**Product**
A compact tethered underwater inspection vehicle (ROV) with a camera and lamps.

**Who needs it and why**
Dam, harbour and fish-farm crews of two inspect walls, gratings and nets from small boats. They need a vehicle that one person can carry and launch.

**Goals**
- 3 knots ahead; hold sideways along a wall in a 1.5 knot cross-current.
- Camera centre line clear from straight down to 75° above level.
- At least 2,500 lumens, dimmable.
- Carry a 0.5 kg gripper or sonar under the nose.
- Trim to neutral in fresh water and in the sea.
- A failed propulsion unit or lamp is changed on the boat without opening the electronics.

**Constraints**
- Fits a carrying case of 600 × 350 × 320 mm inside, without its tether.
- At most 13 kg, ready to dive.
- Working depth 250 m, fresh or salt water.
- Lifting by hand: 250 N. Snatch on the tether: 320 N.

**Must connect to**
- Our surface supply: 400 V DC, 1,000 W. The tether has two live cores, which also carry the data, and an earth core.
- The tether plug, which locks on an M16 × 1 thread on the vehicle.
- Once unplugged, the vehicle's pins must be under 60 V within 1 s.

**Volume and cost**
- 40 a year.
- Direct cost aim: €6,500 per vehicle.

**Maker**
A small marine-equipment workshop with two fitters. No tool for a single part may cost more than €3,000.

**Design reasoning**

**What 250 m and 3 knots ask**

250 m of water is about 25 bar. I design for 31 bar, which leaves a fifth in hand.

Drag sets the propulsion. I aim for a front of 293 × 273 mm, or 0.080 m². With an assumed drag coefficient of 0.8, 3 knots (1.54 m/s) takes ½ · 1000 · 1.54² · 0.080 · 0.8 = 76 N. Broadside, 1.5 knots on 0.142 m² with a coefficient of 1 takes 42 N.

**Six thrusters, toed in 33°**

Two level and two upright thrusters would be cheaper, but they cannot push sideways without turning the vehicle. Four level thrusters at the corners can, and an upright pair handles depth.

I estimate 36 N from each when held still, falling to nothing at the propeller's pitch speed: 50 mm × 90 rev/s = 4.5 m/s. At 45° each must give 27 N at 3 knots and has 27 N, so there is no margin. At 33° each needs 23 N and has about 26 N. The rear pair runs in reverse for this, through ducts shaped for the other way, and neither that loss nor the tether's drag is in these sums. Sideways, 4 · 36 · sin 33° = 78 N is left, or about 71 N in the cross-current, against 42 N.

Port propellers are right-handed and starboard ones left-handed, so their torques cancel in straight runs. A turn leaves 4 · 0.2 · cos 33° = 0.67 N m of roll, which the upright pair can hold.

**Motors that run wet**

A dry motor needs a shaft seal that holds 31 bar at 5,400 rpm, or oil and a compensator, or a magnetic coupling, six times over. That would strain the cost aim. I use flooded outrunners with potted stators, so no shaft needs a seal.

The propeller takes about 0.2 N m at 5,400 rpm, which is the motor's rating. The controller's 7.5 A limit allows 0.27 N m. No gearbox is needed: 260 rpm/V on 24 V gives 6,240 rpm unloaded.

The shaft is 5 mm stainless steel in two flanged PEEK sleeves. The full 36 N on a flange of 5 to 11 mm is 0.48 MPa, at 2.3 m/s. That product, 1.1, is within the material's dry rating of 1.3.

**One dry tube**

A box with faces 100 mm wide needs walls of about 12 mm to stay near 100 MPa. A tube does it with far less, so the hull is 3 inch aluminium pipe, 88.9 mm outside and bored to 79.4 mm. Hoop stress at the thinner seal lands is 33 MPa, and the ideal buckling pressure of the 4.75 mm wall is about 28 MPa against 3.1 MPa.

Each cap carries two radial O-rings. Water pressure pushes the caps home, so four M4 rods outside the tube only have to hold them at the surface and take the tether's pull.

**An eye that looks up and down**

A flat port would block the view long before straight down. A bought acrylic dome, 63.5 mm across, has the tilt axis through its centre. A 7 mm skirt puts that centre 4 mm ahead of the clamping ring, so the centre line is clear straight down, though the head of the lowest ring screw ends only 0.1 mm behind it. Upwards it meets the float's rim at 84°.

Beside the cradle only about 12 mm is left inside the dome, too little for a servo. The servo therefore sits behind the camera and drives it through two equal acetal gears, 30.4 mm apart. The moving parts weigh under 40 g with their centre within 15 mm of the axis: 0.006 N m, against the servo's rated 0.2 N m. A lug stops the tilt at 123°, before the lens reaches the baffle.

**A kilowatt in, the heat out**

Two 600 W converters make a 24 V rail for each side. Six motors at 5.5 A draw about 790 W. At 90% efficiency the converters shed nearly 90 W, which still air in the hull would not carry away.

They sit on an aluminium bed shaped to the bore. Screwing the bed to the tube would pierce the pressure wall, and gluing it would end service. Instead, a rod with disc springs draws two wedges against the top of the bore with 320 N. With friction of 0.2, and less the 90 N of the runners' springs, that presses the bed down with about 500 N. The same contact earths the tube. A resistor on each rail burns what braking rotors return.

**Frames, float and keel**

Three printed nylon frames carry thrusters, lamps, float and skids. They are separate because a lip in each end frame lies between tube and cap and keeps the tube in place when a cap is drawn. In a single frame those lips would stop the tube from going in.

A sealed hollow float would have to resist 31 bar. Mine has thin ASA skins that flood, round rigid subsea foam cores. The float sits high; two aluminium tubes and M12 ballast bolts sit low, so the vehicle rights itself. The belly has 24 holes for ballast: I estimate 14 bolts for fresh water and 22 for the sea.

**What forty a year pays for**

Moulds for frames, ducts and propellers would break the tooling limit. Sintered nylon needs none and allows the forks, cable clips and nut pockets to be part of the frames. Bores are printed upright so that they come out round.

Hull tube, caps and lamp housings are turned or milled from 6061-T6 and anodised. Skids, rims and handle are cut from HDPE sheet. Only the float skins need moulds, and thermoforming moulds are cheap; the skins get 3° of draft and 5 mm edges for it. Dome, converters, controllers, connectors, servo and motor sets are bought.

**Leads, assembly and service**

All outside leads end in plugs on the rear cap. Thruster, lamp, auxiliary and tether connectors differ in thread or pole count, so no kind fits another's socket. A thruster's bare plug is 7.2 mm across and passes a 7.5 mm hole in its motor mount; the locking sleeve goes on afterwards. The front and upright thrusters' leads lie in open clips under the float, the rear ones run over the rear frame, and the lamps' leads are clipped beside the belly box.

The fitters build thrusters, nose, tail and lamps as units. The tail is wired and tested on the bench. Thrusters go on the frames, the tube goes into the centre frame, and the end frames close over it. The tail slides in on sprung nylon runners, the wedges are tightened, and the nose is plugged in and pushed home. Then follow dome, the rods' nuts, lamps, lower tubes and float. For service, levers reach the cap joints through windows in the end frames with the float on.

**Check against the brief**

- Case: met, 521 × 293 × 273 mm.
- Mass: to be weighed. It is 10.8 kg as drawn with plain foam; dense subsea foam and sea ballast bring it to about 12.0 kg. A dense payload of 0.5 kg, with an estimated 0.15 kg of foam for it, makes that about 12.7 kg, close to the limit.
- 250 m: to be pressure-tested. The dome's skirt is the weak spot: treated as a long tube it sees 34 MPa at 31 bar, and acrylic creeps. Its stress between flange and sphere, and its creep over a dive, must be worked out first; if they are too high, it needs a thicker wall.
- Salt water: anodised aluminium, stainless screws and a zinc anode face it; the life of the flooded motors' iron is to be tested.
- 3 knots ahead and 1.5 knots sideways: to be tested; the margin ahead is small. About 10 N is left there for the tether's drag and the rear pair's loss; both have to be calculated, and if they take more, the propellers must change.
- Camera view: met up to 84°; straight down, with 0.1 mm to a screw head, to be tested. Tolerances can use that up, so this screw needs a lower head. A wide picture shows float or ring well before that.
- Light: two lamps of 1,500 lumens nominal, on dimmable drivers, to be measured; frosted windows and heat may take a sixth at most.
- Payload: carried, as 5 N on two holes in a 3.5 mm floor. Level trim with it is missed if it is dense: it hangs about 190 mm ahead of the middle, the rearmost ballast only 125 mm behind, so the nose will dip. Before a dense payload is released, it must get subsea foam of its own that cancels its weight in water and goes on and off with it, on the float's nose, since under the nose so much foam would block the camera's view straight down. This adds drag, where the margin ahead is already small. The foam's volume, about 0.6 litres for 0.5 kg of steel, its fixing to the formed skin and its drag have still to be worked out for the payload that is chosen; the model doesn't have this foam.
- Trim: to be tested in a tank.
- Hand lift: met. As a beam on its bolts, 122 mm apart, the handle sees 18 MPa, and HDPE yields at about 25 MPa; washers, inserts and saddles see 3 MPa or less.
- Tether snatch: to be tested. The eye sees 320 N / 231 mm² = 1.4 MPa, but the pull is 59 mm below the hull's axis and tips the rear frame. Lip, tube clamps and rods have still to be calculated for these 19 N m.
- Tether plug: met by the bought inlet's M16 × 1 thread.
- Data: a power-line modem takes it from the live cores; which modem the surface supply has is still to be asked.
- Supply: not shown until the tether is measured. Rated current takes about 880 W plus electronics. Six motors at their 7.5 A limit would ask 1,200 W, so the control software must cap their sum at 33 A, measured by a shunt on each power board; neither is in the model yet. With 3 A for lamps and electronics, the vehicle then takes at most 36 · 24 / 0.9 = 960 W. That leaves 40 W for the tether's own loss, or 6.4 Ω for its two live cores together at 2.5 A. Their resistance is to be measured; if it is higher, the cap must come down, and thrust with it.
- Pins under 60 V: met, 150 kΩ · 2.47 µF · ln(400/60) = 0.7 s through the bleed resistors, against 1 s.
- Boat repair: met, with the hull shut; the float comes off its two bolts to free the clipped thruster leads.
- Cost and mould prices: not costed; €6,500 a vehicle and €3,000 a tool stay open until parts and moulds are quoted. Flooded motors, pipe stock, printed nylon and formed skins serve it.

design.py (build123d, millimetres) builds the pieces and their assembly, and ends with product, the parts list, where each made piece names the folder of its shop programs. Part 1 of 4:

FILE: design.py
"""Compact tethered inspection ROV: six ducted thrusters, a tilting camera, two lamps and a float. The nose points to -y, port is +x."""

from functools import cache
from math import acos, cos, degrees, hypot, radians, sin, tan

from build123d import *


# ---- Pressure hull. Heights of hull and frame features are measured from the hull axis.
AXIS_Z = 120
HULL_D, PIPE_BORE, HULL_BORE, HULL_END = 88.9, 77.9, 79.4, 203  # 3 inch schedule 40 pipe, bored through for the heat bed
NECK_D, NECK_L, LIP_PLAY = 83.5, 2.5, 0.2  # a groove between tube and cap takes the frame's lip, and the lever that opens the hull
SEAL_D, SEAL_LAND, SPIGOT_D, SPIGOT_L = 80, 20, 79.92, 15  # H8/e8; the lands are anodised, and only the bore between them is bare
GROOVE_D, GROOVE_W, GROOVES, HULL_CORD = 76, 3.4, (4.5, 10), 2.5  # for O-rings 75 x 2.5, which sit stretched
FRONT_FLANGE, CAP_BORE, CAP_NOSE = 14, 62, 4
SEAT_BORE, SEAT_T = 58, 2  # a lip under the dome's wall takes its 11 kN at depth
FACE_GROOVE_D, FACE_GROOVE_W, FACE_GROOVE_DEEP, DOME_CORD = 65, 2.7, 1.55, 2
TAB_W, TAB_T, TAB_SCREW_R = 10, 4, 50.5  # the head of its M3 screw passes the dome ring by 0.7
REAR_FLANGE, EAR_T, EAR_R, CUP_D, REAR_CHAMFER = 16, 8, 6.5, 70, 0.5
PORT_R, PORT_COUNT, SOCKET_X, EARTH_Z = 30, 10, 11, 16
ANODE_D, ANODE_L, ANODE_STUD, ANODE_Z = 13, 20, 6, -15.5
ROD_X, ROD_Z, ROD_L, M4_WASHER_T = 44.5, 25, 453, 0.8
DOME_D, DOME_WALL, DOME_FLANGE_D, DOME_FLANGE_T = 63.5, 3, 73, 4
DOME_SKIRT = 7  # stands the dome's centre, and the camera in it, clear of the ring
CUSHION_CORD, CUSHION_ROOM = 1.5, 1.15  # an O-ring over dome flange and lamp window takes up their tolerance and keeps them on their seals
RING_R, RING_T, RING_BORE, RING_EAR_R, RING_PCD, SCALLOP_X, SCALLOP_R = 47, 7, 66, 7, 81, 45, 50
CLEAR = {2: 2.4, 2.5: 2.9, 3: 3.4, 4: 4.5, 6: 6.6, 12: 13.5}  # ISO 273 medium
INSERT_HOLE = {3: 4, 4: 5.6, 6: 8}  # for heat-set inserts
M4_POCKET = (7.3, 5.3)  # flats and height, for a lock nut ISO 10511
INSERT_BITE = 0.08  # their knurl stands 0.7 over the hole, and is drawn smooth at its root

# ---- Frames, lower tubes and skids
FRAME_R, FRAME_BORE, FRAME_END, FRAME_SPLIT, PRY_W = 55, 89.5, 213, 164, 13
LEVER_WAYS, LEVER_WINDOW = ((42, 12), (-38, -27)), (5.5, 12)  # where a lever meets the groove, and the way it lies, as angles from the port side
SPLIT_GAP, END_RIB, PEG_D, PEG_L, PEG_R = 0.5, 11.5, 5, 6, 50  # the frames swell in water, and slide on their pegs
PEG_HOLE, PEG_SLOT = 5.4, 6.4  # one peg locates in a hole, and the other clocks in a slot that takes up the scatter of their distance
REAR_RING_END, REAR_RING_FOOT = 207.5, -35  # clear of the rear cap's ears, with room for a lever
SADDLE_W, PAD_X, PAD_H = 20, (42, 56), 4  # the float stands on two saddles and four pads
COVER_R, COVER_WALL, COVER_TOP, RIB_W = 56, 2.5, 30.5, 16
LAMP_X, LAMP_DROP, CLAMP_D, LEG_T, FOOT_W = 64.5, 74, 50, 15, 24
FRONT_CLAMP_END, MID_CLAMP, REAR_CLAMP_START, CLAMP_SLOT = -97, 32, 157, 7
CLAMP_SCREWS, CLAMP_SCREW_Z, SLIT_X, SLIT_W = (173, 189, 205), -100, 6, 2.5
BOX_W, BOX_IN, BOX_DROP, BOX_FLOOR, BOX_HOLES = 63, 40, 71.5, 3.5, (-201, -176)
BALLAST_X, BALLAST_L, NUT_WAY, NUT_RAIL, NUT_WINDOW, NUT_SLIT = 16, 316, 18.6, 6, 22, 5  # channels for M12 nuts ISO 4032
BALLAST_FIRST, BALLAST_PITCH, BALLAST_HOLES, WAVE_T = -150, 25, 12, 0.5
BALLAST_FITTED = (2, 3, 4, 5, 6, 8, 9)  # 14 bolts trim it level and neutral in fresh water, and 22 in the sea
ANCHOR_END, ANCHOR_TOP = 243, -45
SKID_H, SKID_TOE, SKID_SCREWS, SKID_SEAT = 13, (25, 6.5), (16, 181), 6
TUBE_D, TUBE_FROM, TUBE_TO = 40, -115, 237
TUBE_WALL = 5  # the tubes are the keel and take the knocks
PLUG_T, PLUG_SPIGOT, TAIL_CAP_L, TAIL_CAP_TIP = 3, 12, 23.5, 36

# ---- Lamps, along their own z from the body's front face
LAMP_FACE, LAMP_D, LAMP_L, LAMP_CAVITY, LAMP_CAVITY_DEEP = -218, 38, 44, 22, 6
LAMP_PORT_R, LAMP_SCREW_Z, LAMP_GROOVE = 7, -21, (23.8, 2, 1.15)
LAMP_SCREW_Y = LAMP_FACE - LAMP_SCREW_Z
BEZEL_T, BEZEL_BORE, BEZEL_MOUTH, BEZEL_PCD, BEZEL_TURN = 9, 23.5, 28, 32.5, 16
WINDOW_D, WINDOW_T = 28, 5
LED_BOARD_D, LED_SCREW_X, BOARD_T, PAD_T = 21.5, 7.8, 1.6, 0.5

# ---- Thrusters, along their own z downstream from the inlet; +x is the side of the lug
VECTOR_X, VECTOR_Y, VECTOR_ANGLE, UPRIGHT_X, UPRIGHT_Z = 79, 238.7, 33, 105, 155
DUCT_L, DUCT_OUT, DUCT_IN = 70, (39.5, 38.3, 35.5), (37.7, 35.4, 34.1)  # radii at inlet, middle and outlet
POD_D, NOSE_TIP, BASE_FROM, BASE_TO, BASE_BORE, STRUT_T, STRUT_FROM, STRUT_BLEND = 36, -23, 10, 26, 12, 3, 12, 1.2
NOSE_SCREW_R, NOSE_SEAT, TAIL_SCREW_R, TAIL_SEAT, TAIL_VENT_R, TAIL_TIP = 12.5, 4.5, 8.5, 68, 7.5, 95
LEAD_R, LEAD_Z, LEAD_WAY = 10, 5.5, 5.2
PLUG_WAY, WALL_SLOT = 7.5, (2.5, 14, 8)  # the hole in the bearing tube's flange and the slot in the duct's wall pass the lead's plug without its sleeve
LUG_TO, LUG_T, LUG_Z, LUG_SCREW_X, LUG_SCREWS, FORK_H, FORK_SEAT = 49.5, 12, (28, 54), 44.5, (35, 47), 21, 11
LUG_PAD_W, LUG_PAD_T = 32, 2.5  # spreads a knock on the duct into its thin wall
STEM_FROM, STEM_FLANGE_D, STEM_FLANGE_TO, STEM_TO, STEM_D, STEM_BORE = 20, 32, 29.5, 49.5, 10, 7
SLEEVE_L, SLEEVE_FLANGE_D, SLEEVE_FLANGE_T, SHAFT_D, END_FLOAT = 4, 11, 1, 5, 0.1  # flanged plain bearing 5 x 7 x 5
THRUST_WASHER_T = 0.5  # each flange runs on a ground washer: 0.5 MPa at 2.3 m/s under the full 36 N
FLUSH_D = 3  # through bell and hub to the tail cone's vents
STATOR_FROM, STATOR_L, STATOR_D, MAGNET_BORE, ROTOR_D, MAGNET_TO = 31, 18, 26, 26.8, 32, 55
BELL_TO, BELL_PILOT_D, BELL_PILOT_TO, SHAFT_FROM, COLLAR_D, COLLAR_L = 58, 9, 63, 11.5, 10, 6
HUB_FROM, HUB_TO, BLADES, BLADE_Z, BLADE_PITCH, BLADE_EDGE = 31, 61, 3, 44, 50, 0.6  # 36 N and 0.2 N m at 5400 rpm, held still
BLADE_ROWS = ((13, 17, 3), (20, 22, 2.5), (27, 24, 2), (32.3, 17, 1.5))  # radius, chord, thickness

# ---- Float, measured from its waist
WAIST_Z, SKIN_T, SKIN_DRAFT, SKIN_EDGE, FLOAT_END = 200, 2, 3, 5, 224
FLOAT_PLAN = ((81, -FLOAT_END, 10), (113, -108, 40), (113, -58, 14), (50, -40, 48), (50, 40, 48), (113, 58, 14), (113, 105, 200), (103, FLOAT_END, 12))  # x, y, corner radius
DECK_H, CHANNEL_DEEP, NOSE_DROP, CROWN, BELLY_H, BELLY_BULGE, SADDLE_H = 35, 14, 14, 14, 31, 7.5, 22
FLANGE_W, RIM_W, RIM_T, RIM_GAP, RIM_CHAMFER, RIM_SEAM, BOLT_LINE = 9.5, 12, 5, 0.8, 1.5, 0.6, 6
RIM_FRONT_BOLT, RIM_REAR_BOLT, RIM_SIDE_BOLTS = 50, 60, (-209, -161, -122, -77, -47, -23, 23, 47, 91, 156, 209)
GUARD_FROM, GUARD_W, GUARD_H, GUARD_PLAY = (52, 199), 21, 9.5, 0.25
CORE_INSET, CORE_GAP, CORE_CHANNEL, CORE_NOSE_H = 9, 1, 36, 16
FLOOD_D, FLOAT_VENT, FLOAT_DRAIN = 5, (33, 38), (60, 75)  # the skins flood, so that only the cores bear the depth
HANDLE_L, HANDLE_H, HANDLE_END_H, HANDLE_T, HANDLE_CHAMFER, HANDLE_BEVEL = 300, 38, 9, 20, 3, (4, 3)
GRIP_L, GRIP_END_H, GRIP_TO, GRIP_R, GRIP_CHAMFER, HOLE_CHAMFER = 104, 16, 26, 5, 1.5, 0.8
HANDLE_HOLES = ((78, 16, 16), (96, 14.5, 12), (110.5, 13, 8), (120, 12, 6))  # along, up, diameter
FLOAT_BOLT_Y, HANDLE_SEAT, HANDLE_SINK, WASHER_T = 61, 22.5, 12.5, 1.6
SPACER_D, SPACER_NECK, SPACER_WAY, SPACER_NIP = 14, 9, 9.5, 0.2  # the bolts nip float and handle, then seat on steel
SPACER_FOOT = SKIN_T + 0.2  # the formed skin may be so much thicker

# ---- Camera tilt; the cradle's own x is the tilt axis
TILT_Y = -(HULL_END + FRONT_FLANGE + DOME_FLANGE_T + DOME_SKIRT)  # the dome's centre
TILT_RANGE, CAMERA_W, CAMERA_HOLES, CAMERA_BACK, LENS_TIP = 120, 32, 28, 5, 25
STOP_ANGLE, STOP_D = 123, 4  # a lug meets the bearing cap before the lens meets the baffle
MODULE, TEETH, GEAR_FROM, GEAR_W, BACKLASH, SQUARE, JOURNAL_D = 0.8, 38, 17, 4, 0.12, 6, 5
GEAR_HUB_D, GEAR_RELIEF = 16, 0.7  # the servo gear's rim is thinner than its hub, and runs clear of cradle and bearing cap
PILLOW_FROM, PILLOW_Y, PILLOW_H, CAP_T, CAP_SCREW_X, CAP_SCREW_Z = 23.8, 19.5, 9, 3.8, 27, 6.2
CHEEK_X, CHEEK_R = (21.3, 24.5), 5
YOKE_D, YOKE_T, YOKE_SCREW_R, BAFFLE_Y, BAFFLE_T, WEB_X = 77, 3, 34.5, 20.5, 1.2, (8, 13)
SERVO_TOP, SERVO_W, SERVO_L, SERVO_OFFSET, SERVO_HOLES, SPLINE_D, SPLINE_IN = 16, 12, 23, 5.75, 28, 4.8, 3
SPLINE_SEAT = SPLINE_D - 0.1  # the 25 splines bite into it
CAMERA_LEAD_X = -19  # where it passes the baffle
SERVO_Y = TILT_Y + MODULE * TEETH

# ---- Electronics, measured from the hull axis
BED_TOP, BED_W, BED_Y, BED_NOSE, POST_X, POST_YS, POST_H = -29, 46, (-131, 158), (12, 1.2), 19, (-112, 0, 146), 20
BED_EARTHS = ((9, 146), (6.5, -32.7))  # on its flat at the rear, and on its front end
RUNNER_X, RUNNER_TOP, RUNNER_L, RUNNER_LIFT, RUNNER_RAMP = (20, 27), -21, 304, 1, (8, 2)
RUNNER_EYE, RUNNER_SPRING_X, RUNNER_SPRING_PITCH, RUNNER_SEAT, RUNNER_SPRING = (6.8, 10.4), 23.3, 74, -27, (4.1, 0.6)
RESISTOR, RESISTOR_AT, RESISTOR_HOLE, RESISTOR_LEGS = (15.8, 20.7, 5), (9, 133), 5.3, (10.9, 3)  # TO-247, placed by its screw
EARTH_POST_Y, EARTH_POST_L, BLADE = -151, 18, (6.3, 5, 13)  # the nose's earth plugs on to a 6.3 x 0.8 tab: its width, root and tip
BRIDGE_L, BRIDGE_Y, BRIDGE_T, BRIDGE_LEG, BRIDGE_Z, BRIDGE_SEAT, BRIDGE_TAP = 282, 14, 6, 14, (22, 29.5), 6, 9.5
RAMP_ANGLE, HORN_L, HORN_H = 30, 17, 7  # steep enough to let go by itself
WEDGE_W, WEDGE_Y, WEDGE_PLAY, NUT_POCKET = 12, (2.5, 14.5), 0.5, 3.2
DRAW_Z, DRAW_L, DRAW_SPRING_L, DRAW_DISC = 33, 330, 6.6, (4.2, 10)  # the rod guides its disc springs with 0.2 of play, as DIN 2093 asks
CONVERTER, CONVERTER_Y, CONVERTER_HOLES, TERMINAL = (36, 95, 9.5), 57.5, (29, 88), (10, 37)
TRAY_Z, TRAY_T, TRAY_W, TRAY_FRONT, TRAY_REAR, TRAY_BEND = BED_TOP + POST_H, 2, 72, -177, 184, 2
TRAY_TAB_W, TRAY_TAB_TO, TRAY_SCREW = 38, -23, (7, -18.5)
GROMMET_X, SUPPLY_X, GROMMET_Y, CARRIER_Y, TETHER_Y, GROMMET_HOLE, GROMMET_BORE = 27.5, 8.5, 1, -103, 176, 10, 8
BRAKE_GROMMET = (23, 92)
STANDOFF_L, STANDOFF_D, BOARD_CORNER = 8, 4.2, 2
BOARD_Z = TRAY_Z + STANDOFF_L
RACK, RACK_Y, RACK_FLOOR, RACK_SCREW_Y, RACK_TAP = (70, 34, 15), 116, 3, 10, 8
DRIVER, DRIVER_XS, PHASE_SOCKET = (6, 32, 17), (6.5, 17.5, 28.5), (5.2, 7, 13.6)
POWER_BOARD, POWER_AT, POWER_HOLES = (34, 64), (17.5, 44), ((-13, -28), (13, -28), (-13, 0), (13, 0))
CONTROL_BOARD, CONTROL_Y, CONTROL_HOLES = (66, 72), -50, ((-29, -32), (29, -32), (-29, 11), (29, 11))
MODULE_BOARD, MODULE_AT, MODULE_HOLES = (30, 58), (19.5, -145), ((-11.5, -25.5), (11.5, -25.5), (-11.5, 25.5), (11.5, 25.5))
NOSE_SOCKETS, NOSE_SOCKET_Z = {"camera": 4.4, "servo": -4.4}, 4.5  # on the computer's front edge, 29 inside the hull's mouth
FILTER_BOARD, FILTER_Y, FILTER_HOLES = (60, 38), -158, ((-24.5, -15.5), (24.5, -15.5), (0, 14))
FILTER_PLUGS = {"line": (-12, 18), "load": (12, 18), "carrier": (-25.6, 18)}  # their mouths
FILTER_PEGS = {"line": (0,), "load": (-2.35, 2.35)}  # Micro-Fit 43650 with 3 and 4 ways, 6 high: their plugs pull out 6 clear above the heat bed
FILTER_PEG_D, FILTER_PEG_BACK = 3, 4.6
POWER_PLUGS = {"supply": (0, -16.5), "signal": (0, -26), "motor": (11.25, 34), "brake": (-11.8, -15)}
MOTOR_PLUG_PEG, MOTOR_PLUG_IN = (3, 27.4), 7  # Mini-Fit 5569-04A2: the hole for its peg and where it lies, and how far its plug goes in
CONTROL_PLUGS = {"lamp": (26.8, 31), "drive": (13, 31), "sensor": (26, 21), "aux": (-25.5, 21), "computer": (-14, -31)}

# ---- Cable ways round the hull
THRUSTER_LEAD, LAMP_LEAD = 4, 3.5
LANE_R, LANES, OVER_LANE = 50, (67, 57), (50, 58.2)  # clips in the ribs, and a way over the end frames: radii, and angles from the port side
RISE, RISE_POCKET = (50.6, 194, 28.5), (48.1, 191.5, -2.5, 30)  # where a level thruster's lead climbs its frame
LAMP_LANE, LAMP_CLIPS = (33.7, -53.8), (-75, 90, 190)  # beside the belly box
LAMP_LOOP_Y = -136
SLACK_Y = -118  # the nose's leads loop back to here, so that it comes out far enough to unplug

SIDES = (1, -1)
X, Y, Z = Vector(1, 0, 0), Vector(0, 1, 0), Vector(0, 0, 1)
LOW = (Align.CENTER, Align.CENTER, Align.MIN)


# ======================================================================== shared features
def at(origin, z, x=None):
    """A place with its z axis along z."""
    return Plane(origin=origin, x_dir=x, z_dir=z).location


def polar(r, angle):
    return r * cos(radians(angle)), r * sin(radians(angle))


def across(y):
    """The plane across the hull at y, facing forward."""
    return Plane(origin=(0, y, 0), x_dir=X, z_dir=-Y)


def turned(points, mode=Mode.ADD):
    """Revolves a half section of (diameter, z) points about z."""
    with BuildSketch(Plane.XZ) as section:
        Polygon(*[(d / 2, z) for d, z in points], align=None)
    revolve(section.sketch, Axis.Z, mode=mode)


def pin(start, way, d, length, mode=Mode.ADD):
    with Locations(at(start, way)):
        Cylinder(d / 2, length, align=LOW, mode=mode)


def hole(start, way, d, depth):
    pin(start, way, d, depth, Mode.SUBTRACT)


def block(xs, ys, zs, mode=Mode.ADD, place=Location()):
    """A box between pairs of x, y and z."""
    with Locations(place * Pos(*(sum(pair) / 2 for pair in (xs, ys, zs)))):
        Box(*(abs(b - a) for a, b in (xs, ys, zs)), mode=mode)


def hexagon(flats, z, height, mode=Mode.ADD):
    with BuildSketch(Plane.XY.offset(z)) as outline:
        RegularPolygon(flats / 2, 6, major_radius=False)
    extrude(outline.sketch, height, mode=mode)


# ======================================================================== where the units stand
HULL = Pos(0, 0, AXIS_Z)
RODS = [(s * ROD_X, t * ROD_Z) for s in SIDES for t in SIDES]
RING_SCREWS = [polar(RING_PCD / 2, 30 + 60 * k) for k in range(6)]
YOKE_SCREWS = [polar(YOKE_SCREW_R, 45 + 90 * k) for k in range(4)]
PORTS = [polar(PORT_R, 360 / PORT_COUNT * k) for k in range(PORT_COUNT)]
FOOT_Z = SKID_H - AXIS_Z
SADDLE_Z = WAIST_Z - SADDLE_H - AXIS_Z


def thruster_place(side, end):
    """From the hull axis. end: -1 front, 0 upright, 1 rear."""
    if not end:
        return at((side * UPRIGHT_X, 0, UPRIGHT_Z - AXIS_Z), -Z, -side * X)
    c, s = polar(1, VECTOR_ANGLE)
    return at((side * VECTOR_X, end * VECTOR_Y, 0), (side * s, -end * c, 0), (-side * c, -end * s, 0))


def lug_screw_places(side, end):
    """On the lug's middle plane, z toward the screw heads: up, or forward on the upright pair."""
    place = thruster_place(side, end)
    return [at((place * Pos(LUG_SCREW_X, 0, z)).position, Z if end else -Y, Plane(place).x_dir) for z in LUG_SCREWS]


# ======================================================================== thruster
def duct_section(room=0):
    """The duct's wall; with room, all that it fills and that much more."""
    stations = (-room, DUCT_L / 2, DUCT_L + room)
    with BuildSketch(Plane.XZ) as section:
        with BuildLine():
            outer = ThreePointArc(*[(r + room, z) for r, z in zip(DUCT_OUT, stations)])
            inner = Line((0, stations[0]), (0, stations[2])) if room else ThreePointArc(*zip(DUCT_IN, stations))
            Line(outer @ 0, inner @ 0)
            Line(outer @ 1, inner @ 1)
        make_face()
        if not room:
            fillet(section.vertices(), 0.6)
    return section.sketch


def ogive(base, tip):
    """A pointed cone, tangent to the pod at its base."""
    with BuildSketch(Plane.XZ) as section:
        with BuildLine():
            TangentArc((POD_D / 2, base), (0.6, tip), tangent=(0, tip - base))
            Polyline((0.6, tip), (0, tip), (0, base), (POD_D / 2, base))
        make_face()
    revolve(section.sketch, Axis.Z)


def lug_pad(room=0):
    section = duct_section(LUG_PAD_T + room)
    with BuildPart() as pad:
        revolve(section, Axis.Z)
        block((POD_D / 2, LUG_TO), (-LUG_PAD_W / 2 - room, LUG_PAD_W / 2 + room), (LUG_Z[0] - room, LUG_Z[1] + room), Mode.INTERSECT)
    return pad.part


def make_duct():
    with BuildPart() as duct:
        block((DUCT_OUT[2] - 1, LUG_TO), (-LUG_T / 2, LUG_T / 2), LUG_Z)
        chamfer(duct.faces().sort_by(Axis.X)[-1].edges(), 0.8)
        add(lug_pad())
        pin((0, 0, 0), Z, 2 * DUCT_IN[1] + 2, DUCT_L, Mode.SUBTRACT)
        revolve(Rot(0, 0, 135) * duct_section(), Axis.Z)
        pin((0, 0, BASE_FROM), Z, POD_D, STEM_FLANGE_TO - BASE_FROM)
        for angle in (0, 90):
            with BuildSketch(Plane.YZ.rotated((0, 0, angle))):
                with Locations((0, (STRUT_FROM + BASE_TO - 0.5) / 2)):
                    SlotOverall(BASE_TO - 0.5 - STRUT_FROM, STRUT_T, rotation=90)
            extrude(amount=DUCT_IN[0], both=True)
        on_strut = lambda box: STRUT_FROM - 0.1 < box.min.Z and box.max.Z < BASE_TO and min(max(abs(box.min.X), abs(box.max.X)), max(abs(box.min.Y), abs(box.max.Y))) < STRUT_T
        fillet([e for e in duct.edges() if on_strut(e.bounding_box()) and hypot(e.center().X, e.center().Y) > DUCT_IN[1] - 1], STRUT_BLEND)  # the struts blend into the wall
        hole((0, 0, BASE_FROM), Z, BASE_BORE, BASE_TO)
        hole((0, 0, BASE_FROM), Z, POD_D - 4, 1.2)  # pilot for the nose cone
        hole((0, 0, BASE_TO), Z, STEM_FLANGE_D + 0.5, STEM_FLANGE_TO - BASE_TO)  # the bearing tube's flange lies sunk in the pod
        block((0, POD_D / 2 - 2.5), (-LEAD_WAY / 2, LEAD_WAY / 2), (BASE_FROM, BASE_TO), Mode.SUBTRACT)
        with BuildSketch(Plane.YZ.offset(DUCT_IN[1] - 1)):  # the lead leaves just upstream of the inboard strut
            z0, z1, width = WALL_SLOT
            with Locations((0, (z0 + z1) / 2)):
                SlotOverall(z1 - z0, width, rotation=90)
        extrude(amount=8, mode=Mode.SUBTRACT)
        for s in SIDES:
            hole((0, s * NOSE_SCREW_R, BASE_FROM), Z, CLEAR[3], BASE_TO - BASE_FROM)
            hole((DUCT_IN[1] - 1, s * 7.5, 15), X, 2, 6)  # eyes for the cable tie
        for z in LUG_SCREWS:
            hole((LUG_SCREW_X, -LUG_T, z), Y, 4.2, 2 * LUG_T)
    return duct.part


def make_nose_cone():
    with BuildPart() as cone:
        ogive(BASE_FROM, NOSE_TIP)
        pin((0, 0, BASE_FROM), Z, POD_D - 4.4, 1)
        turned([(0, -10), (15, -2), (15, BASE_FROM + 1), (0, BASE_FROM + 1)], Mode.SUBTRACT)
        block((0, POD_D), (-LEAD_WAY / 2, LEAD_WAY / 2), (LEAD_Z - LEAD_WAY / 2, BASE_FROM + 1), Mode.SUBTRACT)
        for s in SIDES:
            hole((0, s * NOSE_SCREW_R, NOSE_SEAT), Z, CLEAR[3], BASE_FROM)
            hole((0, s * NOSE_SCREW_R, NOSE_SEAT), -Z, 6, 30)
            block((-2, 2), (s * NOSE_SCREW_R, s * POD_D), (NOSE_TIP, -1), Mode.SUBTRACT)  # no feather edge at the recess
    return cone.part


def make_tail_cone():
    with BuildPart() as cone:
        ogive(HUB_TO, TAIL_TIP)
        turned([(0, HUB_TO), (BELL_PILOT_D + 1.3, HUB_TO), (BELL_PILOT_D + 0.3, HUB_TO + 0.5), (BELL_PILOT_D + 0.3, BELL_PILOT_TO + 1), (0, BELL_PILOT_TO + 5)], Mode.SUBTRACT)
        for s in SIDES:
            hole((0, s * TAIL_SCREW_R, TAIL_SEAT), -Z, CLEAR[3], TAIL_SEAT - HUB_TO)
            hole((0, s * TAIL_SCREW_R, TAIL_SEAT), Z, 6, 30)
            hole((s * TAIL_VENT_R, 0, HUB_TO), Z, 2, TAIL_TIP - HUB_TO)
        with BuildSketch(Plane.XY.offset(HUB_TO)):  # joins the vents to the hub's flushing holes and to the pilot's room
            SlotCenterToCenter(2 * TAIL_VENT_R, FLUSH_D)
        extrude(amount=2, mode=Mode.SUBTRACT)
    return cone.part


def blade():
    """Its sections are lenses, fine at both edges, for it runs both ways."""
    with BuildPart() as one:
        for r, chord, thick in BLADE_ROWS:
            slope = Vector(radians(360) * r, BLADE_PITCH).get_angle(X)
            with BuildSketch(Plane(origin=(r, 0, BLADE_Z), x_dir=(0, *polar(1, slope)), z_dir=X)):
                with BuildLine():
                    for s in SIDES:
                        face = ThreePointArc((-s * chord / 2, s * BLADE_EDGE / 2), (0, s * thick / 2), (s * chord / 2, s * BLADE_EDGE / 2))
                        ThreePointArc(face @ 1, (s * (chord + BLADE_EDGE * 0.8) / 2, 0), (s * chord / 2, -s * BLADE_EDGE / 2))
                make_face()
        loft()
    return one.part


def make_right_propeller():
    one = blade()
    with BuildPart() as propeller:
        pin((0, 0, HUB_FROM), Z, POD_D, HUB_TO - HUB_FROM)
        with PolarLocations(0, BLADES, start_angle=60):
            add(one)
        turned([(0, HUB_FROM), (ROTOR_D + 1.3, HUB_FROM), (ROTOR_D + 0.3, HUB_FROM + 0.5), (ROTOR_D + 0.3, BELL_TO), (0, BELL_TO)], Mode.SUBTRACT)
        hole((0, 0, BELL_TO), Z, BELL_PILOT_D + 0.3, HUB_TO - BELL_TO)
        for s in SIDES:
            hole((0, s * TAIL_SCREW_R, BELL_TO), Z, CLEAR[3], HUB_TO - BELL_TO)
            hole((s * TAIL_VENT_R, 0, BELL_TO), Z, FLUSH_D, HUB_TO - BELL_TO)
    return propeller.part


def make_left_propeller():
    right = make_right_propeller()
    with BuildPart() as propeller:
        mirror(right, Plane.XZ)
    return propeller.part


# Outside of the bearing tube: pilot in the duct, flange, shoulder and stator seat
STEM = [(BASE_BORE - 1.2, STEM_FROM), (BASE_BORE - 0.2, STEM_FROM + 0.5), (BASE_BORE - 0.2, BASE_TO), (STEM_FLANGE_D, BASE_TO), (STEM_FLANGE_D, STEM_FLANGE_TO), (STEM_D + 2, STEM_FLANGE_TO),
        (STEM_D + 2, STATOR_FROM), (STEM_D - 0.06, STATOR_FROM), (STEM_D - 0.06, STEM_TO - 0.4), (STEM_D - 0.86, STEM_TO)]


def make_bearing_tube():
    with BuildPart() as tube:
        turned([*STEM, (STEM_BORE + 0.6, STEM_TO), (STEM_BORE, STEM_TO - 0.3), (STEM_BORE, STEM_FROM + 0.3), (STEM_BORE + 0.6, STEM_FROM)])
        hole((LEAD_R, 0, BASE_TO), Z, PLUG_WAY, STEM_FLANGE_TO - BASE_TO)
        for s in SIDES:
            hole((0, s * NOSE_SCREW_R, BASE_TO), Z, 3, STEM_FLANGE_TO - BASE_TO)
    return tube.part


SLEEVE_PRESS = 0.08  # the bore is 5 F10 once it is pressed into an H7 seat; the flange is shut in by bell or collar
SLEEVE = [(SLEEVE_FLANGE_D, -SLEEVE_FLANGE_T), (SLEEVE_FLANGE_D, 0), (STEM_BORE + SLEEVE_PRESS, 0), (STEM_BORE + SLEEVE_PRESS, SLEEVE_L - 0.3), (STEM_BORE - 0.35, SLEEVE_L)]


def make_sleeve_bearing():
    with BuildPart() as sleeve:
        turned([*SLEEVE, (SHAFT_D, SLEEVE_L), (SHAFT_D, -SLEEVE_FLANGE_T)])
    return sleeve.part


THRUST_ROOM = SLEEVE_FLANGE_T + END_FLOAT + THRUST_WASHER_T
BELL_FROM = STEM_TO + THRUST_ROOM
COLLAR_Z = STEM_FROM - THRUST_ROOM - COLLAR_L / 2
SHAFT_GROOVE_D, SHAFT_GROOVE_W = 4.4, 3.4  # takes the set screw's point
SHAFT_RUN = SHAFT_D - 0.05
SHAFT_PRESS = SHAFT_D + 0.03  # the seat in the bell is knurled, and drawn smooth
SHAFT = [(SHAFT_RUN - 0.8, SHAFT_FROM), (SHAFT_RUN, SHAFT_FROM + 0.4), (SHAFT_RUN, BELL_FROM + 0.2), (SHAFT_PRESS, BELL_FROM + 0.6), (SHAFT_PRESS, HUB_TO - 0.5), (SHAFT_D - 0.6, HUB_TO)]
BELL = [(MAGNET_BORE - 0.9, BELL_FROM), (MAGNET_BORE - 0.08, BELL_FROM + 0.4), (MAGNET_BORE - 0.08, MAGNET_TO), (ROTOR_D, MAGNET_TO), (ROTOR_D, BELL_TO - 0.4), (ROTOR_D - 0.8, BELL_TO),
        (BELL_PILOT_D, BELL_TO), (BELL_PILOT_D, BELL_PILOT_TO - 0.4), (BELL_PILOT_D - 0.8, BELL_PILOT_TO)]


def make_rotor_shaft():
    with BuildPart() as shaft:
        turned([(0, SHAFT_FROM), *SHAFT, (0, HUB_TO)])
        z0, z1 = COLLAR_Z - SHAFT_GROOVE_W / 2, COLLAR_Z + SHAFT_GROOVE_W / 2
        turned([(SHAFT_GROOVE_D, z0), (COLLAR_D, z0), (COLLAR_D, z1), (SHAFT_GROOVE_D, z1)], Mode.SUBTRACT)
    return shaft.part


def make_rotor_bell():
    with BuildPart() as bell:
        turned([*BELL, (SHAFT_D, BELL_PILOT_TO), (SHAFT_D, BELL_FROM + 0.3), (SHAFT_D + 0.6, BELL_FROM)])
        for s in SIDES:
            hole((0, s * TAIL_SCREW_R, BELL_FROM), Z, 3, BELL_TO - BELL_FROM)
            hole((s * TAIL_VENT_R, 0, BELL_FROM), Z, FLUSH_D, BELL_TO - BELL_FROM)
    return bell.part


def make_stator():
    """Nine wound teeth, potted in epoxy."""
    with BuildPart() as stator:
        pin((0, 0, STATOR_FROM), Z, STATOR_D, STATOR_L)
        chamfer(stator.edges().filter_by(GeomType.CIRCLE), 0.6)
        hole((0, 0, STATOR_FROM), Z, STEM_D, STATOR_L)
        for k in range(9):
            hole((*polar(STATOR_D / 2, 20 + 40 * k), STATOR_FROM), Z, 1.6, STATOR_L)
    return stator.part


def make_magnet_ring():
    """Twelve magnets in an iron ring."""
    with BuildPart() as ring:
        turned([(MAGNET_BORE, STATOR_FROM), (ROTOR_D, STATOR_FROM), (ROTOR_D, MAGNET_TO), (MAGNET_BORE, MAGNET_TO)])
        for k in range(12):
            block((0, MAGNET_BORE / 2 + 1.4), (-0.5, 0.5), (STATOR_FROM, STATOR_FROM + STATOR_L), Mode.SUBTRACT, Rot(0, 0, 15 + 30 * k))
    return ring.part


def make_shaft_collar():
    with BuildPart() as collar:  # DIN 705 A, 5 mm
        Cylinder(COLLAR_D / 2, COLLAR_L)
        Hole(SHAFT_D / 2)
        hole((0, 0, 0), Y, 3, COLLAR_D)
    return collar.part


# ======================================================================== frames
def clamp_section():
    with BuildSketch() as section:
        with Locations(*[(s * LAMP_X, -LAMP_DROP) for s in SIDES]):
            Circle(CLAMP_D / 2)
            RectangleRounded(FOOT_W, -LAMP_DROP - FOOT_Z, 1, align=(Align.CENTER, Align.MAX))
    return section.sketch


def leg_section():
    with BuildSketch() as section:
        for s in SIDES:
            SlotCenterPoint((s * LAMP_X / 2, -LAMP_DROP / 2), (s * LAMP_X, -LAMP_DROP), LEG_T)
    return section.sketch


def along_hull(section, y0, y1, mode=Mode.ADD):
    extrude(across(y1) * section, y1 - y0, dir=-Y, mode=mode)


def ring_with_legs(y0, y1):
    pin((0, y0, 0), Y, 2 * FRAME_R, y1 - y0)
    along_hull(leg_section(), y0, y1)


def belly_box(y0, y1, inside):
    with BuildSketch() as section:
        with Locations((0, -BOX_DROP)):
            RectangleRounded(BOX_W, BOX_DROP / 2, 2, align=(Align.CENTER, Align.MIN))
        with Locations((0, BOX_FLOOR - BOX_DROP)):
            Rectangle(inside, BOX_DROP / 2, align=(Align.CENTER, Align.MIN), mode=Mode.SUBTRACT)
        Circle(FRAME_R - 0.5, mode=Mode.SUBTRACT)
    along_hull(section.sketch, y0, y1)


def thruster_fork(side, end):
    """Two jaws that take a duct's lug."""
    place = thruster_place(side, end)
    with BuildPart() as fork:
        block((DUCT_OUT[2] - 2, 63), (-FORK_H, FORK_H), (LUG_Z[0] - 3, LUG_Z[1] + 4), place=place)
        if end:
            block((-150, 150), (end * FRAME_SPLIT, end * FRAME_END), (-FORK_H, FORK_H), Mode.INTERSECT)
    add(fork.part)


def thruster_seat(side, end):
    """Room for duct and lug, and for the two screws. Their nuts slide into the far jaw from the duct's side, and the duct shuts them in."""
    place = thruster_place(side, end)
    revolve(place * duct_section(0.5), Axis(place), mode=Mode.SUBTRACT)
    add(place * lug_pad(0.3), mode=Mode.SUBTRACT)
    block((0, LUG_TO + 0.3), (-LUG_T / 2 - 0.15, LUG_T / 2 + 0.15), (LUG_Z[0] - 0.3, LUG_Z[1] + 0.3), Mode.SUBTRACT, place)
    for screw in lug_screw_places(side, end):
        start, way = screw.position, Plane(screw).z_dir
        hole(start - way * FORK_H, way, 4.2, 2 * FORK_H)
        hole(start + way * FORK_SEAT, way, 7.6, FORK_H)
        flats, high = M4_POCKET
        with BuildSketch(Plane(screw).offset(-FORK_SEAT)) as pocket:
            RegularPolygon(flats / 2, 6, major_radius=False)
            Rectangle(LUG_SCREW_X - DUCT_OUT[2] + 3, flats, align=(Align.MAX, Align.CENTER))
        extrude(pocket.sketch, -high, mode=Mode.SUBTRACT)
    if end:
        x, y, *zs = RISE_POCKET
        block((side * x, side * (FRAME_R + 1)), (end * y, end * (FRAME_END + 1)), zs, Mode.SUBTRACT)


def bore_along_hull(points, x=0, z=0, mode=Mode.SUBTRACT):
    """Revolves a half section of (diameter, y) points about a line along the hull."""
    with BuildSketch(Plane(origin=(x, 0, z))) as section:
        Polygon(*[(d / 2, y) for d, y in points], align=None)
    revolve(section.sketch, Axis((x, 0, z), Y), mode=mode)


def hull_seat(y0, y1):
    """The bore for the hull and the holes of the tie rods, which come from the rear; all with lead-ins."""
    bore_along_hull([(0, y0), (FRAME_BORE + 1.2, y0), (FRAME_BORE, y0 + 0.6), (FRAME_BORE, y1 - 0.6), (FRAME_BORE + 1.2, y1), (0, y1)])
    for x, z in RODS:
        bore_along_hull([(0, y0), (CLEAR[4], y0), (CLEAR[4], y1 - 2), (CLEAR[4] + 1.6, y1), (0, y1)], x, z)


PEGS = [polar(PEG_R, angle) for angle in (-60, -120)]


def hull_end(end):
    """An end frame's lip, which lies between tube and cap and keeps the tube when the cap is drawn; the slot at the top; the hole and the slot for the pegs.
    Four windows let two 5 mm levers in at opposite sides with the float on: between duct and float, and between duct and lamp clamp."""
    y0, y1, bore = end * (HULL_END + LIP_PLAY), end * (HULL_END + NECK_L - LIP_PLAY), NECK_D + 0.6
    bore_along_hull([(bore, y0), (FRAME_BORE + 2, y0), (FRAME_BORE + 2, y1), (bore + 1, y1), (bore, y1 - end * 0.5)], mode=Mode.ADD)
    block((-PRY_W / 2, PRY_W / 2), (end * (HULL_END - 3), end * FRAME_END), (0, FRAME_R), Mode.SUBTRACT)
    (width, length), middle = LEVER_WINDOW, end * (HULL_END + NECK_L / 2)
    with BuildSketch() as windows:
        for angle, lean in LEVER_WAYS:
            with Locations(polar(HULL_D / 2, angle)):
                Rectangle(2 * (FRAME_R - HULL_D / 2 + 5), width, rotation=lean)
        mirror(about=Plane.YZ)
    along_hull(windows.sketch, middle - length / 2, middle + length / 2, Mode.SUBTRACT)
    with BuildSketch() as peg_holes:
        with Locations(PEGS[0]):
            Circle(PEG_HOLE / 2)
        with Locations(PEGS[1]):
            SlotOverall(PEG_SLOT, PEG_HOLE)
    along_hull(peg_holes.sketch, *sorted((end * FRAME_SPLIT, end * (FRAME_SPLIT + PEG_L + 1))), Mode.SUBTRACT)


def cable_lanes(y0, y1):
    """Two keyholes a side, open at the top, that the thrusters' leads clip into."""
    with BuildSketch() as lanes:
        for angle in LANES:
            with Locations(polar(LANE_R, angle)):
                Circle(THRUSTER_LEAD / 2 + 0.4)
                Rectangle(FRAME_R - LANE_R + 1, THRUSTER_LEAD - 0.4, rotation=angle, align=(Align.MIN, Align.CENTER))
        mirror(about=Plane.YZ)
    along_hull(lanes.sketch, y0, y1, Mode.SUBTRACT)


def lamp_clips(ys):
    """Hooks on the belly box, open below, for the lamps' leads."""
    x, z = LAMP_LANE
    with BuildSketch() as clips:
        with Locations((x, z)):
            Circle(LAMP_LEAD / 2 + 2.2)
            Circle(LAMP_LEAD / 2 + 0.3, mode=Mode.SUBTRACT)
            Rectangle(LAMP_LEAD - 0.3, 2 * LAMP_LEAD, align=(Align.CENTER, Align.MAX), mode=Mode.SUBTRACT)
        mirror(about=Plane.YZ)
    for y in ys:
        along_hull(clips.sketch, y - 4, y + 4)


def skid_inserts(ys):
    for s in SIDES:
        for y in ys:
            hole((s * LAMP_X, y, FOOT_Z), Z, INSERT_HOLE[4], 9.5)


def make_front_frame():
    y0, y1, lamp_back = -FRAME_END, -FRAME_SPLIT, LAMP_FACE + LAMP_L
    with BuildPart() as frame:
        ring_with_legs(y0, y1)
        belly_box(y0, y1, BOX_IN)
        along_hull(clamp_section(), y0, FRONT_CLAMP_END)
        pin((0, y0 + TAB_T, -TAB_SCREW_R), Y, TAB_W, 12)  # boss for the tab's insert
        for s in SIDES:
            thruster_fork(s, -1)
            thruster_seat(s, -1)
            x = s * LAMP_X
            hole((x, y0, -LAMP_DROP), Y, LAMP_D + 0.4, lamp_back - y0)
            hole((x, y0, -LAMP_DROP), Y, LAMP_D - 5, FRONT_CLAMP_END - y0)
            hole((x, lamp_back + 3, -LAMP_DROP), Y, TUBE_D + 0.5, TUBE_FROM - PLUG_T - lamp_back - 6)
            hole((x, TUBE_FROM - PLUG_T, -LAMP_DROP), Y, TUBE_D + 0.5, 30)
            block((x - CLAMP_SLOT / 2, x + CLAMP_SLOT / 2), (y0, LAMP_LOOP_Y + 12), (-LAMP_DROP, CLAMP_D / 2 + 1 - LAMP_DROP), Mode.SUBTRACT)
            hole((x, LAMP_SCREW_Y, FOOT_Z), Z, CLEAR[3], 20)
            hole((x, LAMP_SCREW_Y, FOOT_Z), Z, 6.2, SKID_SEAT)
        hull_seat(y0, y1)
        hull_end(-1)
        skid_inserts([-SKID_SCREWS[1]])
        block((-TAB_W / 2 - 0.15, TAB_W / 2 + 0.15), (y0, y0 + TAB_T), (-FRAME_R - 1, 0), Mode.SUBTRACT)
        for s in SIDES:  # relief for the tab's root radii
            block((0, s * (TAB_W / 2 + 3.5)), (y0, y0 + TAB_T), (-HULL_D / 2 - 3.5, 0), Mode.SUBTRACT)
        hole((0, y0 + TAB_T, -TAB_SCREW_R), Y, INSERT_HOLE[3], 8)
        for y in BOX_HOLES:
            hole((0, y, -BOX_DROP), Z, 5.5, BOX_FLOOR)
    return frame.part


BALLAST_YS = [BALLAST_FIRST + BALLAST_PITCH * k for k in range(BALLAST_HOLES)]


def ballast_channels(y0, y1):
    """Two rows of holes in the belly box take the weight bolts (47 g with nut and washer, 41 under water); which holes are filled trims the vehicle level.
    A nut goes in by the window at the rear and is pushed to its hole through the slit, which no bolt passes. Each bolt is turned until its wave washer is flat, which keeps it tight as the nylon creeps."""
    floor, ys = BOX_FLOOR - BOX_DROP, (-BALLAST_L / 2, BALLAST_L / 2)
    block((-COVER_WALL / 2, COVER_WALL / 2), (y0, y1), (floor, 1 - COVER_R))
    for s in SIDES:
        slot = lambda width: (s * BALLAST_X - width / 2, s * BALLAST_X + width / 2)
        block(slot(NUT_WAY + 2 * COVER_WALL), ys, (floor, floor + NUT_RAIL))
        block(slot(NUT_WAY), ys, (floor, floor + NUT_RAIL), Mode.SUBTRACT)
        block(slot(NUT_SLIT), (BALLAST_FIRST, ys[1]), (-BOX_DROP, floor), Mode.SUBTRACT)
        with Locations(*[(s * BALLAST_X, y, -BOX_DROP) for y in BALLAST_YS]):
            Cylinder(CLEAR[12] / 2, BOX_FLOOR, align=LOW, mode=Mode.SUBTRACT)
        block(slot(NUT_WAY), (ys[1] - NUT_WINDOW, ys[1]), (-BOX_DROP, floor), Mode.SUBTRACT)


def float_pads():
    """Outriggers on an end rib that keep the float from rocking."""
    (inner, outer), top = PAD_X, WAIST_Z - BELLY_H - AXIS_Z
    with BuildSketch() as pads:
        Polygon((inner, COVER_TOP), (ROD_X + 2, COVER_TOP), (outer, top - PAD_H), (outer, top), (inner, top), align=None)
        mirror(about=Plane.YZ)
    return pads.sketch

def make_centre_frame():
    y0, y1 = SPLIT_GAP - FRAME_SPLIT, FRAME_SPLIT - SPLIT_GAP
    end_ribs = [(y0, y0 + END_RIB), (y1 - END_RIB, y1)]
    saddles = [(e * FLOAT_BOLT_Y - RIB_W / 2, e * FLOAT_BOLT_Y + RIB_W / 2) for e in SIDES]
    with BuildPart() as frame:
        with BuildSketch(across(y1)):  # the cover over the rods, open under the float
            Circle(COVER_R)
            with Locations((0, COVER_TOP)):
                Rectangle(2 * COVER_R, COVER_R, align=(Align.CENTER, Align.MIN), mode=Mode.SUBTRACT)
        extrude(amount=y1 - y0)
        belly_box(y0, y1, BOX_W - 2 * COVER_WALL)
        hole((0, y0, 0), Y, 2 * (COVER_R - COVER_WALL), y1 - y0)
        for a, b in end_ribs + saddles:
            pin((0, a, 0), Y, 2 * FRAME_R, b - a)
        for ys in saddles:
            block((-SADDLE_W / 2, SADDLE_W / 2), ys, (0, SADDLE_Z))
            hole((0, sum(ys) / 2, SADDLE_Z), -Z, INSERT_HOLE[6], 11.5)
        for ys in end_ribs:
            along_hull(float_pads(), *ys)
        for e in SIDES:
            for x, z in PEGS:
                bore_along_hull([(0, e * y1), (PEG_D, e * y1), (PEG_D, e * (y1 + PEG_L - 1)), (PEG_D - 1.6, e * (y1 + PEG_L)), (0, e * (y1 + PEG_L))], x, z, Mode.ADD)
        along_hull(leg_section(), -MID_CLAMP, MID_CLAMP)
        along_hull(clamp_section(), -MID_CLAMP, MID_CLAMP)
        lamp_clips(LAMP_CLIPS[:2])
        for s in SIDES:
            thruster_fork(s, 0)
            thruster_seat(s, 0)
            hole((s * LAMP_X, -MID_CLAMP, -LAMP_DROP), Y, TUBE_D + 0.5, 2 * MID_CLAMP)
            block((0, s * COVER_R), (-7, 24), (COVER_TOP - 4, COVER_TOP + 1), Mode.SUBTRACT)  # upright thruster's lead
            for y in (-110, 0, 110):  # the cover drains into the belly box
                hole((s * 4, y, 1 + COVER_WALL - COVER_R), -Z, 5, 2 * COVER_WALL)
        for ys in [*end_ribs, *saddles, (-MID_CLAMP, MID_CLAMP)]:
            hull_seat(*ys)
        cable_lanes(y0 + END_RIB, y1)
        skid_inserts([-SKID_SCREWS[0], SKID_SCREWS[0]])
        ballast_channels(y0, y1)
    return frame.part


def make_rear_frame():
    y0, y1 = FRAME_SPLIT, FRAME_END
    with BuildPart() as frame:
        ring_with_legs(y0, y1)
        belly_box(y0, y1, BOX_IN)
        along_hull(clamp_section(), REAR_CLAMP_START, y1)
        block((-FRAME_R, FRAME_R), (REAR_RING_END, y1), (REAR_RING_FOOT, FRAME_R), Mode.SUBTRACT)
        lamp_clips(LAMP_CLIPS[2:])
        with BuildSketch(Plane.YZ) as eye:  # takes the pull of the tether's thimble
            Polygon((y1 - 20, -BOX_DROP), (ANCHOR_END, -BOX_DROP), (ANCHOR_END, ANCHOR_TOP - 1), (y1 - 20, ANCHOR_TOP - 1), align=None)
            fillet(eye.vertices().group_by(Axis.X)[-1], 7)
            with Locations((ANCHOR_END - 13, (ANCHOR_TOP - 1 - BOX_DROP) / 2)):
                Circle(4.5, mode=Mode.SUBTRACT)
        extrude(amount=7, both=True)
        for s in SIDES:
            thruster_fork(s, 1)
            thruster_seat(s, 1)
            x = s * LAMP_X
            hole((x, REAR_CLAMP_START, -LAMP_DROP), Y, TUBE_D + 0.2, y1 - REAR_CLAMP_START)
            block((x + s * (SLIT_X - SLIT_W / 2), x + s * (SLIT_X + SLIT_W / 2)), (REAR_CLAMP_START, y1), (FOOT_Z, -LAMP_DROP), Mode.SUBTRACT)
            for y in CLAMP_SCREWS:
                hole((x - s * FOOT_W / 2, y, CLAMP_SCREW_Z), s * X, CLEAR[3], FOOT_W)
                hole((x - s * FOOT_W / 2, y, CLAMP_SCREW_Z), s * X, INSERT_HOLE[3], 8)
                hole((x - s * FOOT_W / 2, y, CLAMP_SCREW_Z), -s * X, 5, 10)
                hole((x + s * (FOOT_W / 2 - 1), y, CLAMP_SCREW_Z), s * X, 6.2, 10)
        hull_seat(y0, REAR_RING_END)
        hole((0, REAR_RING_END, 0), Y, FRAME_BORE + 1.2, y1 - REAR_RING_END)
        hull_end(1)
        cable_lanes(y0, y1)
        skid_inserts([SKID_SCREWS[1]])
    return frame.part


def skid_outline():
    with BuildSketch(Plane.YZ) as outline:
        Polygon((2.5, 0), (FRAME_END - SKID_TOE[0], 0), (FRAME_END, SKID_TOE[1]), (FRAME_END, SKID_H), (0.4, SKID_H), (0.4, 2), align=None)
    return outline.sketch


def make_skid():
    with BuildPart() as skid:
        extrude(skid_outline(), FOOT_W / 2, both=True)
        for y in SKID_SCREWS:
            hole((0, y, 0), Z, CLEAR[4], SKID_H)
            hole((0, y, 0), Z, 8, SKID_SEAT)
        hole((0, -LAMP_SCREW_Y, 0), Z, CLEAR[6], SKID_H)  # a lamp's screw comes out through here
    return skid.part


# ======================================================================== lower tubes and lamps
def make_lower_tube():
    with BuildPart() as tube:
        Cylinder(TUBE_D / 2, TUBE_TO - TUBE_FROM, align=LOW)
        Hole(TUBE_D / 2 - TUBE_WALL)
    return tube.part


PLUG_D = TUBE_D - 2 * TUBE_WALL - 0.4  # an epoxy line of 0.2 in the tube's raw bore
PLUG_END = [(PLUG_D - 1.2, -PLUG_SPIGOT), (PLUG_D, 1 - PLUG_SPIGOT), (PLUG_D, 0), (TUBE_D, 0)]
PLUG = [*PLUG_END, (TUBE_D, PLUG_T - 1), (TUBE_D - 2, PLUG_T)]
TAIL_CAP = [*PLUG_END, (TUBE_D, 3), (TAIL_CAP_TIP, TAIL_CAP_L - 1), (TAIL_CAP_TIP - 2, TAIL_CAP_L)]


def make_tube_plug():
    with BuildPart() as plug:
        turned([(0, -PLUG_SPIGOT), *PLUG, (0, PLUG_T)])
    return plug.part


def make_tail_cap():
    with BuildPart() as cap:
        turned([(0, -PLUG_SPIGOT), *TAIL_CAP, (0, TAIL_CAP_L)])
    return cap.part


LAMP_BODY = [(LAMP_D - 2, -LAMP_L), (LAMP_D, 1 - LAMP_L), (LAMP_D, -0.3), (LAMP_D - 0.6, 0)]
BEZEL = [(LAMP_D - 0.6, 0), (LAMP_D, 0.3), (LAMP_D, BEZEL_T - 0.5), (LAMP_D - 1, BEZEL_T)]
BEZEL_SEAT = WINDOW_T + CUSHION_ROOM
BEZEL_INSIDE = [(BEZEL_MOUTH, BEZEL_T), (BEZEL_BORE, BEZEL_SEAT + 1), (BEZEL_BORE, BEZEL_SEAT), (WINDOW_D + 0.2, BEZEL_SEAT), (WINDOW_D + 0.2, 0)]
LAMP_TAPS = {"bezel": 7, "board": 6, "clamp": 8, "port": 13}  # depths of thread


def make_lamp_body():
    d, w, deep = LAMP_GROOVE
    with BuildPart() as body:
        turned([(0, -LAMP_L), *LAMP_BODY, (LAMP_CAVITY, 0), (LAMP_CAVITY, -LAMP_CAVITY_DEEP), (0, -LAMP_CAVITY_DEEP)])
        turned([(d, 0), (d, -deep), (d + 2 * w, -deep), (d + 2 * w, 0)], Mode.SUBTRACT)
        for x, y in [polar(BEZEL_PCD / 2, 90 + 60 * k) for k in range(6)]:
            hole((x, y, 0), -Z, 2, LAMP_TAPS["bezel"])
        for s in SIDES:
            hole((s * LED_SCREW_X, 0, -LAMP_CAVITY_DEEP), -Z, 2, LAMP_TAPS["board"])
        hole((0, LAMP_PORT_R, -LAMP_L), Z, 6.8, LAMP_L - LAMP_CAVITY_DEEP)
        hole((0, LAMP_PORT_R, -LAMP_L), Z, 8, LAMP_TAPS["port"])
        for s in SIDES:  # one for each side of the vehicle
            way = Vector(*polar(1, -90 + s * BEZEL_TURN))
            hole(way * LAMP_D / 2 + Z * LAMP_SCREW_Z, -way, 3, LAMP_TAPS["clamp"])
    return body.part


def make_lamp_bezel():
    with BuildPart() as bezel:
        turned([*BEZEL, *BEZEL_INSIDE])
        with PolarLocations(BEZEL_PCD / 2, 6, start_angle=90):
            Hole(1.1)
    return bezel.part


def make_lamp_window():
    with BuildPart() as window:
        Cylinder(WINDOW_D / 2, WINDOW_T, align=LOW)
    return window.part


def make_led_board():
    with BuildPart() as board:
        Cylinder(LED_BOARD_D / 2, BOARD_T, align=LOW)
        with GridLocations(2 * LED_SCREW_X, 0, 2, 1):
            Hole(1.1)
    return board.part


def make_thermal_pad():
    with BuildPart() as pad:
        Cylinder(LED_BOARD_D / 2, PAD_T, align=LOW)
        with GridLocations(2 * LED_SCREW_X, 0, 2, 1):
            Hole(1.1)
        hole((0, LAMP_PORT_R, 0), Z, 6, PAD_T)
    return pad.part


# ======================================================================== hull
HULL_MOUTH = [(SEAL_D + 1.4, 0), (SEAL_D, -2), (SEAL_D, -SEAL_LAND), (HULL_BORE, -SEAL_LAND - 2)]  # 20 degree lead-in for the O-rings
HULL_EDGE = [(HULL_D - 1, 0), (HULL_D, -1.5)]  # leads the frames on
SPIGOT = [(SPIGOT_D - 1.4, -SPIGOT_L), (SPIGOT_D, 1.2 - SPIGOT_L), (SPIGOT_D, 0), (NECK_D, 0), (NECK_D, NECK_L), (HULL_D, NECK_L)]
CAP_TAPS = {"ring": 8.5, "yoke": 8, "tray": 7.5, "anode": 7.5}  # depths of thread
NOSE_EARTH = (0, -YOKE_SCREW_R)


def make_hull_tube():
    end = [*HULL_EDGE[::-1], *HULL_MOUTH]
    with BuildPart() as tube:
        turned([*[(d, HULL_END + z) for d, z in end], *[(d, -HULL_END - z) for d, z in end[::-1]]])
    return tube.part


def seal_grooves():
    for z in GROOVES:
        turned([(GROOVE_D, -z - GROOVE_W / 2), (HULL_D, -z - GROOVE_W / 2), (HULL_D, GROOVE_W / 2 - z), (GROOVE_D, GROOVE_W / 2 - z)], Mode.SUBTRACT)


def tab_outline():
    """The front cap's flange with the tab that clocks the hull in the frame."""
    with BuildSketch() as outline:
        Circle(HULL_D / 2)
        SlotCenterPoint((0, -TAB_SCREW_R / 2), (0, 0.5 - TAB_SCREW_R), TAB_W)
        fillet(outline.vertices().filter_by_position(Axis.Y, -HULL_D / 2, -HULL_D / 4), 3.2)
    return outline.sketch


def make_front_cap():
    with BuildPart() as cap:
        turned([*SPIGOT, (HULL_D, FRONT_FLANGE), (SEAT_BORE, FRONT_FLANGE), (SEAT_BORE, FRONT_FLANGE - SEAT_T), (CAP_BORE, FRONT_FLANGE - SEAT_T),
                (CAP_BORE, 0.5 - SPIGOT_L), (CAP_BORE + 1, -SPIGOT_L)])
        extrude(Pos(0, 0, FRONT_FLANGE - CAP_NOSE - TAB_T) * tab_outline(), TAB_T)
        hole((0, 0, 0), Z, CAP_BORE, FRONT_FLANGE - SEAT_T)
        seal_grooves()
        d0, d1, z = FACE_GROOVE_D, FACE_GROOVE_D + 2 * FACE_GROOVE_W, FRONT_FLANGE - FACE_GROOVE_DEEP
        turned([(d0, FRONT_FLANGE), (d0, z), (d1, z), (d1, FRONT_FLANGE)], Mode.SUBTRACT)
        for x, y in RING_SCREWS:
            hole((x, y, FRONT_FLANGE), -Z, 4, CAP_TAPS["ring"])
        for x, y in [*YOKE_SCREWS, NOSE_EARTH]:
            hole((x, y, -SPIGOT_L), Z, 3, CAP_TAPS["yoke"])
        hole((0, -TAB_SCREW_R, 0), Z, CLEAR[3], FRONT_FLANGE)
    return cap.part


def ear_outline():
    with BuildSketch() as outline:
        Circle(HULL_D / 2)
        for x, y in RODS:
            SlotCenterPoint((x / 2, y / 2), (x, y), 2 * EAR_R)
        fillet([v for v in outline.vertices() if hypot(v.X, v.Y) < HULL_D / 2 + 0.1 and abs(v.Y) > 1], 4.5)
    return outline.sketch


def make_rear_cap():
    with BuildPart() as cap:
        turned([*SPIGOT, (HULL_D, REAR_FLANGE), (0, REAR_FLANGE), (0, 0), (CUP_D, 0), (CUP_D, -SPIGOT_L)])
        extrude(Pos(0, 0, REAR_FLANGE - EAR_T) * ear_outline(), EAR_T)
        chamfer(cap.faces().sort_by(Axis.Z)[-1].edges(), REAR_CHAMFER)  # the hand meets this edge at the plugs
        seal_grooves()
        for x, y in RODS:
            hole((x, y, REAR_FLANGE), -Z, CLEAR[4], EAR_T)
        for x, y in PORTS:
            hole((x, y, 0), Z, 8, REAR_FLANGE)
        for s in SIDES:
            hole((s * SOCKET_X, 0, 0), Z, 12, REAR_FLANGE)
            hole((s * TRAY_SCREW[0], TRAY_SCREW[1], 0), Z, 3, CAP_TAPS["tray"])
        hole((0, EARTH_Z, 0), Z, 3, CAP_TAPS["tray"])
        hole((0, ANODE_Z, REAR_FLANGE), -Z, 4, CAP_TAPS["anode"])
    return cap.part


def dome_ring_outline():
    ear = Vector(ROD_X, ROD_Z)
    lean = ear.get_angle(X) + degrees(acos((RING_R - RING_EAR_R) / ear.length))  # the common tangent of ring and ear
    touch = Vector(*polar(RING_R, lean))
    beyond = touch + Vector(*polar(RING_R, lean - 90))
    with BuildSketch() as outline:
        Circle(RING_R)
        half = [(beyond.X, -beyond.Y), (beyond.X, beyond.Y), (touch.X, touch.Y), (-touch.X, touch.Y)]
        Polygon(*half, *[(-x, -y) for x, y in half], align=None)
        with GridLocations(2 * (SCALLOP_X + SCALLOP_R), 0, 2, 1):  # room for the front ducts
            Circle(SCALLOP_R, mode=Mode.SUBTRACT)
        fillet([v for v in outline.vertices() if abs(v.X) > RING_R], RING_EAR_R - 0.5)
    return outline.sketch


RING_SEAT = DOME_FLANGE_T + CUSHION_ROOM


def make_dome_ring():
    with BuildPart() as ring:
        extrude(dome_ring_outline(), RING_T)
        turned([(0, 0), (DOME_FLANGE_D + 0.5, 0), (DOME_FLANGE_D + 0.5, RING_SEAT), (RING_BORE, RING_SEAT), (RING_BORE, RING_T - 1), (RING_BORE + 2, RING_T), (0, RING_T)], Mode.SUBTRACT)
        with Locations(*RODS, *RING_SCREWS):
            Hole(CLEAR[4] / 2)
    return ring.part
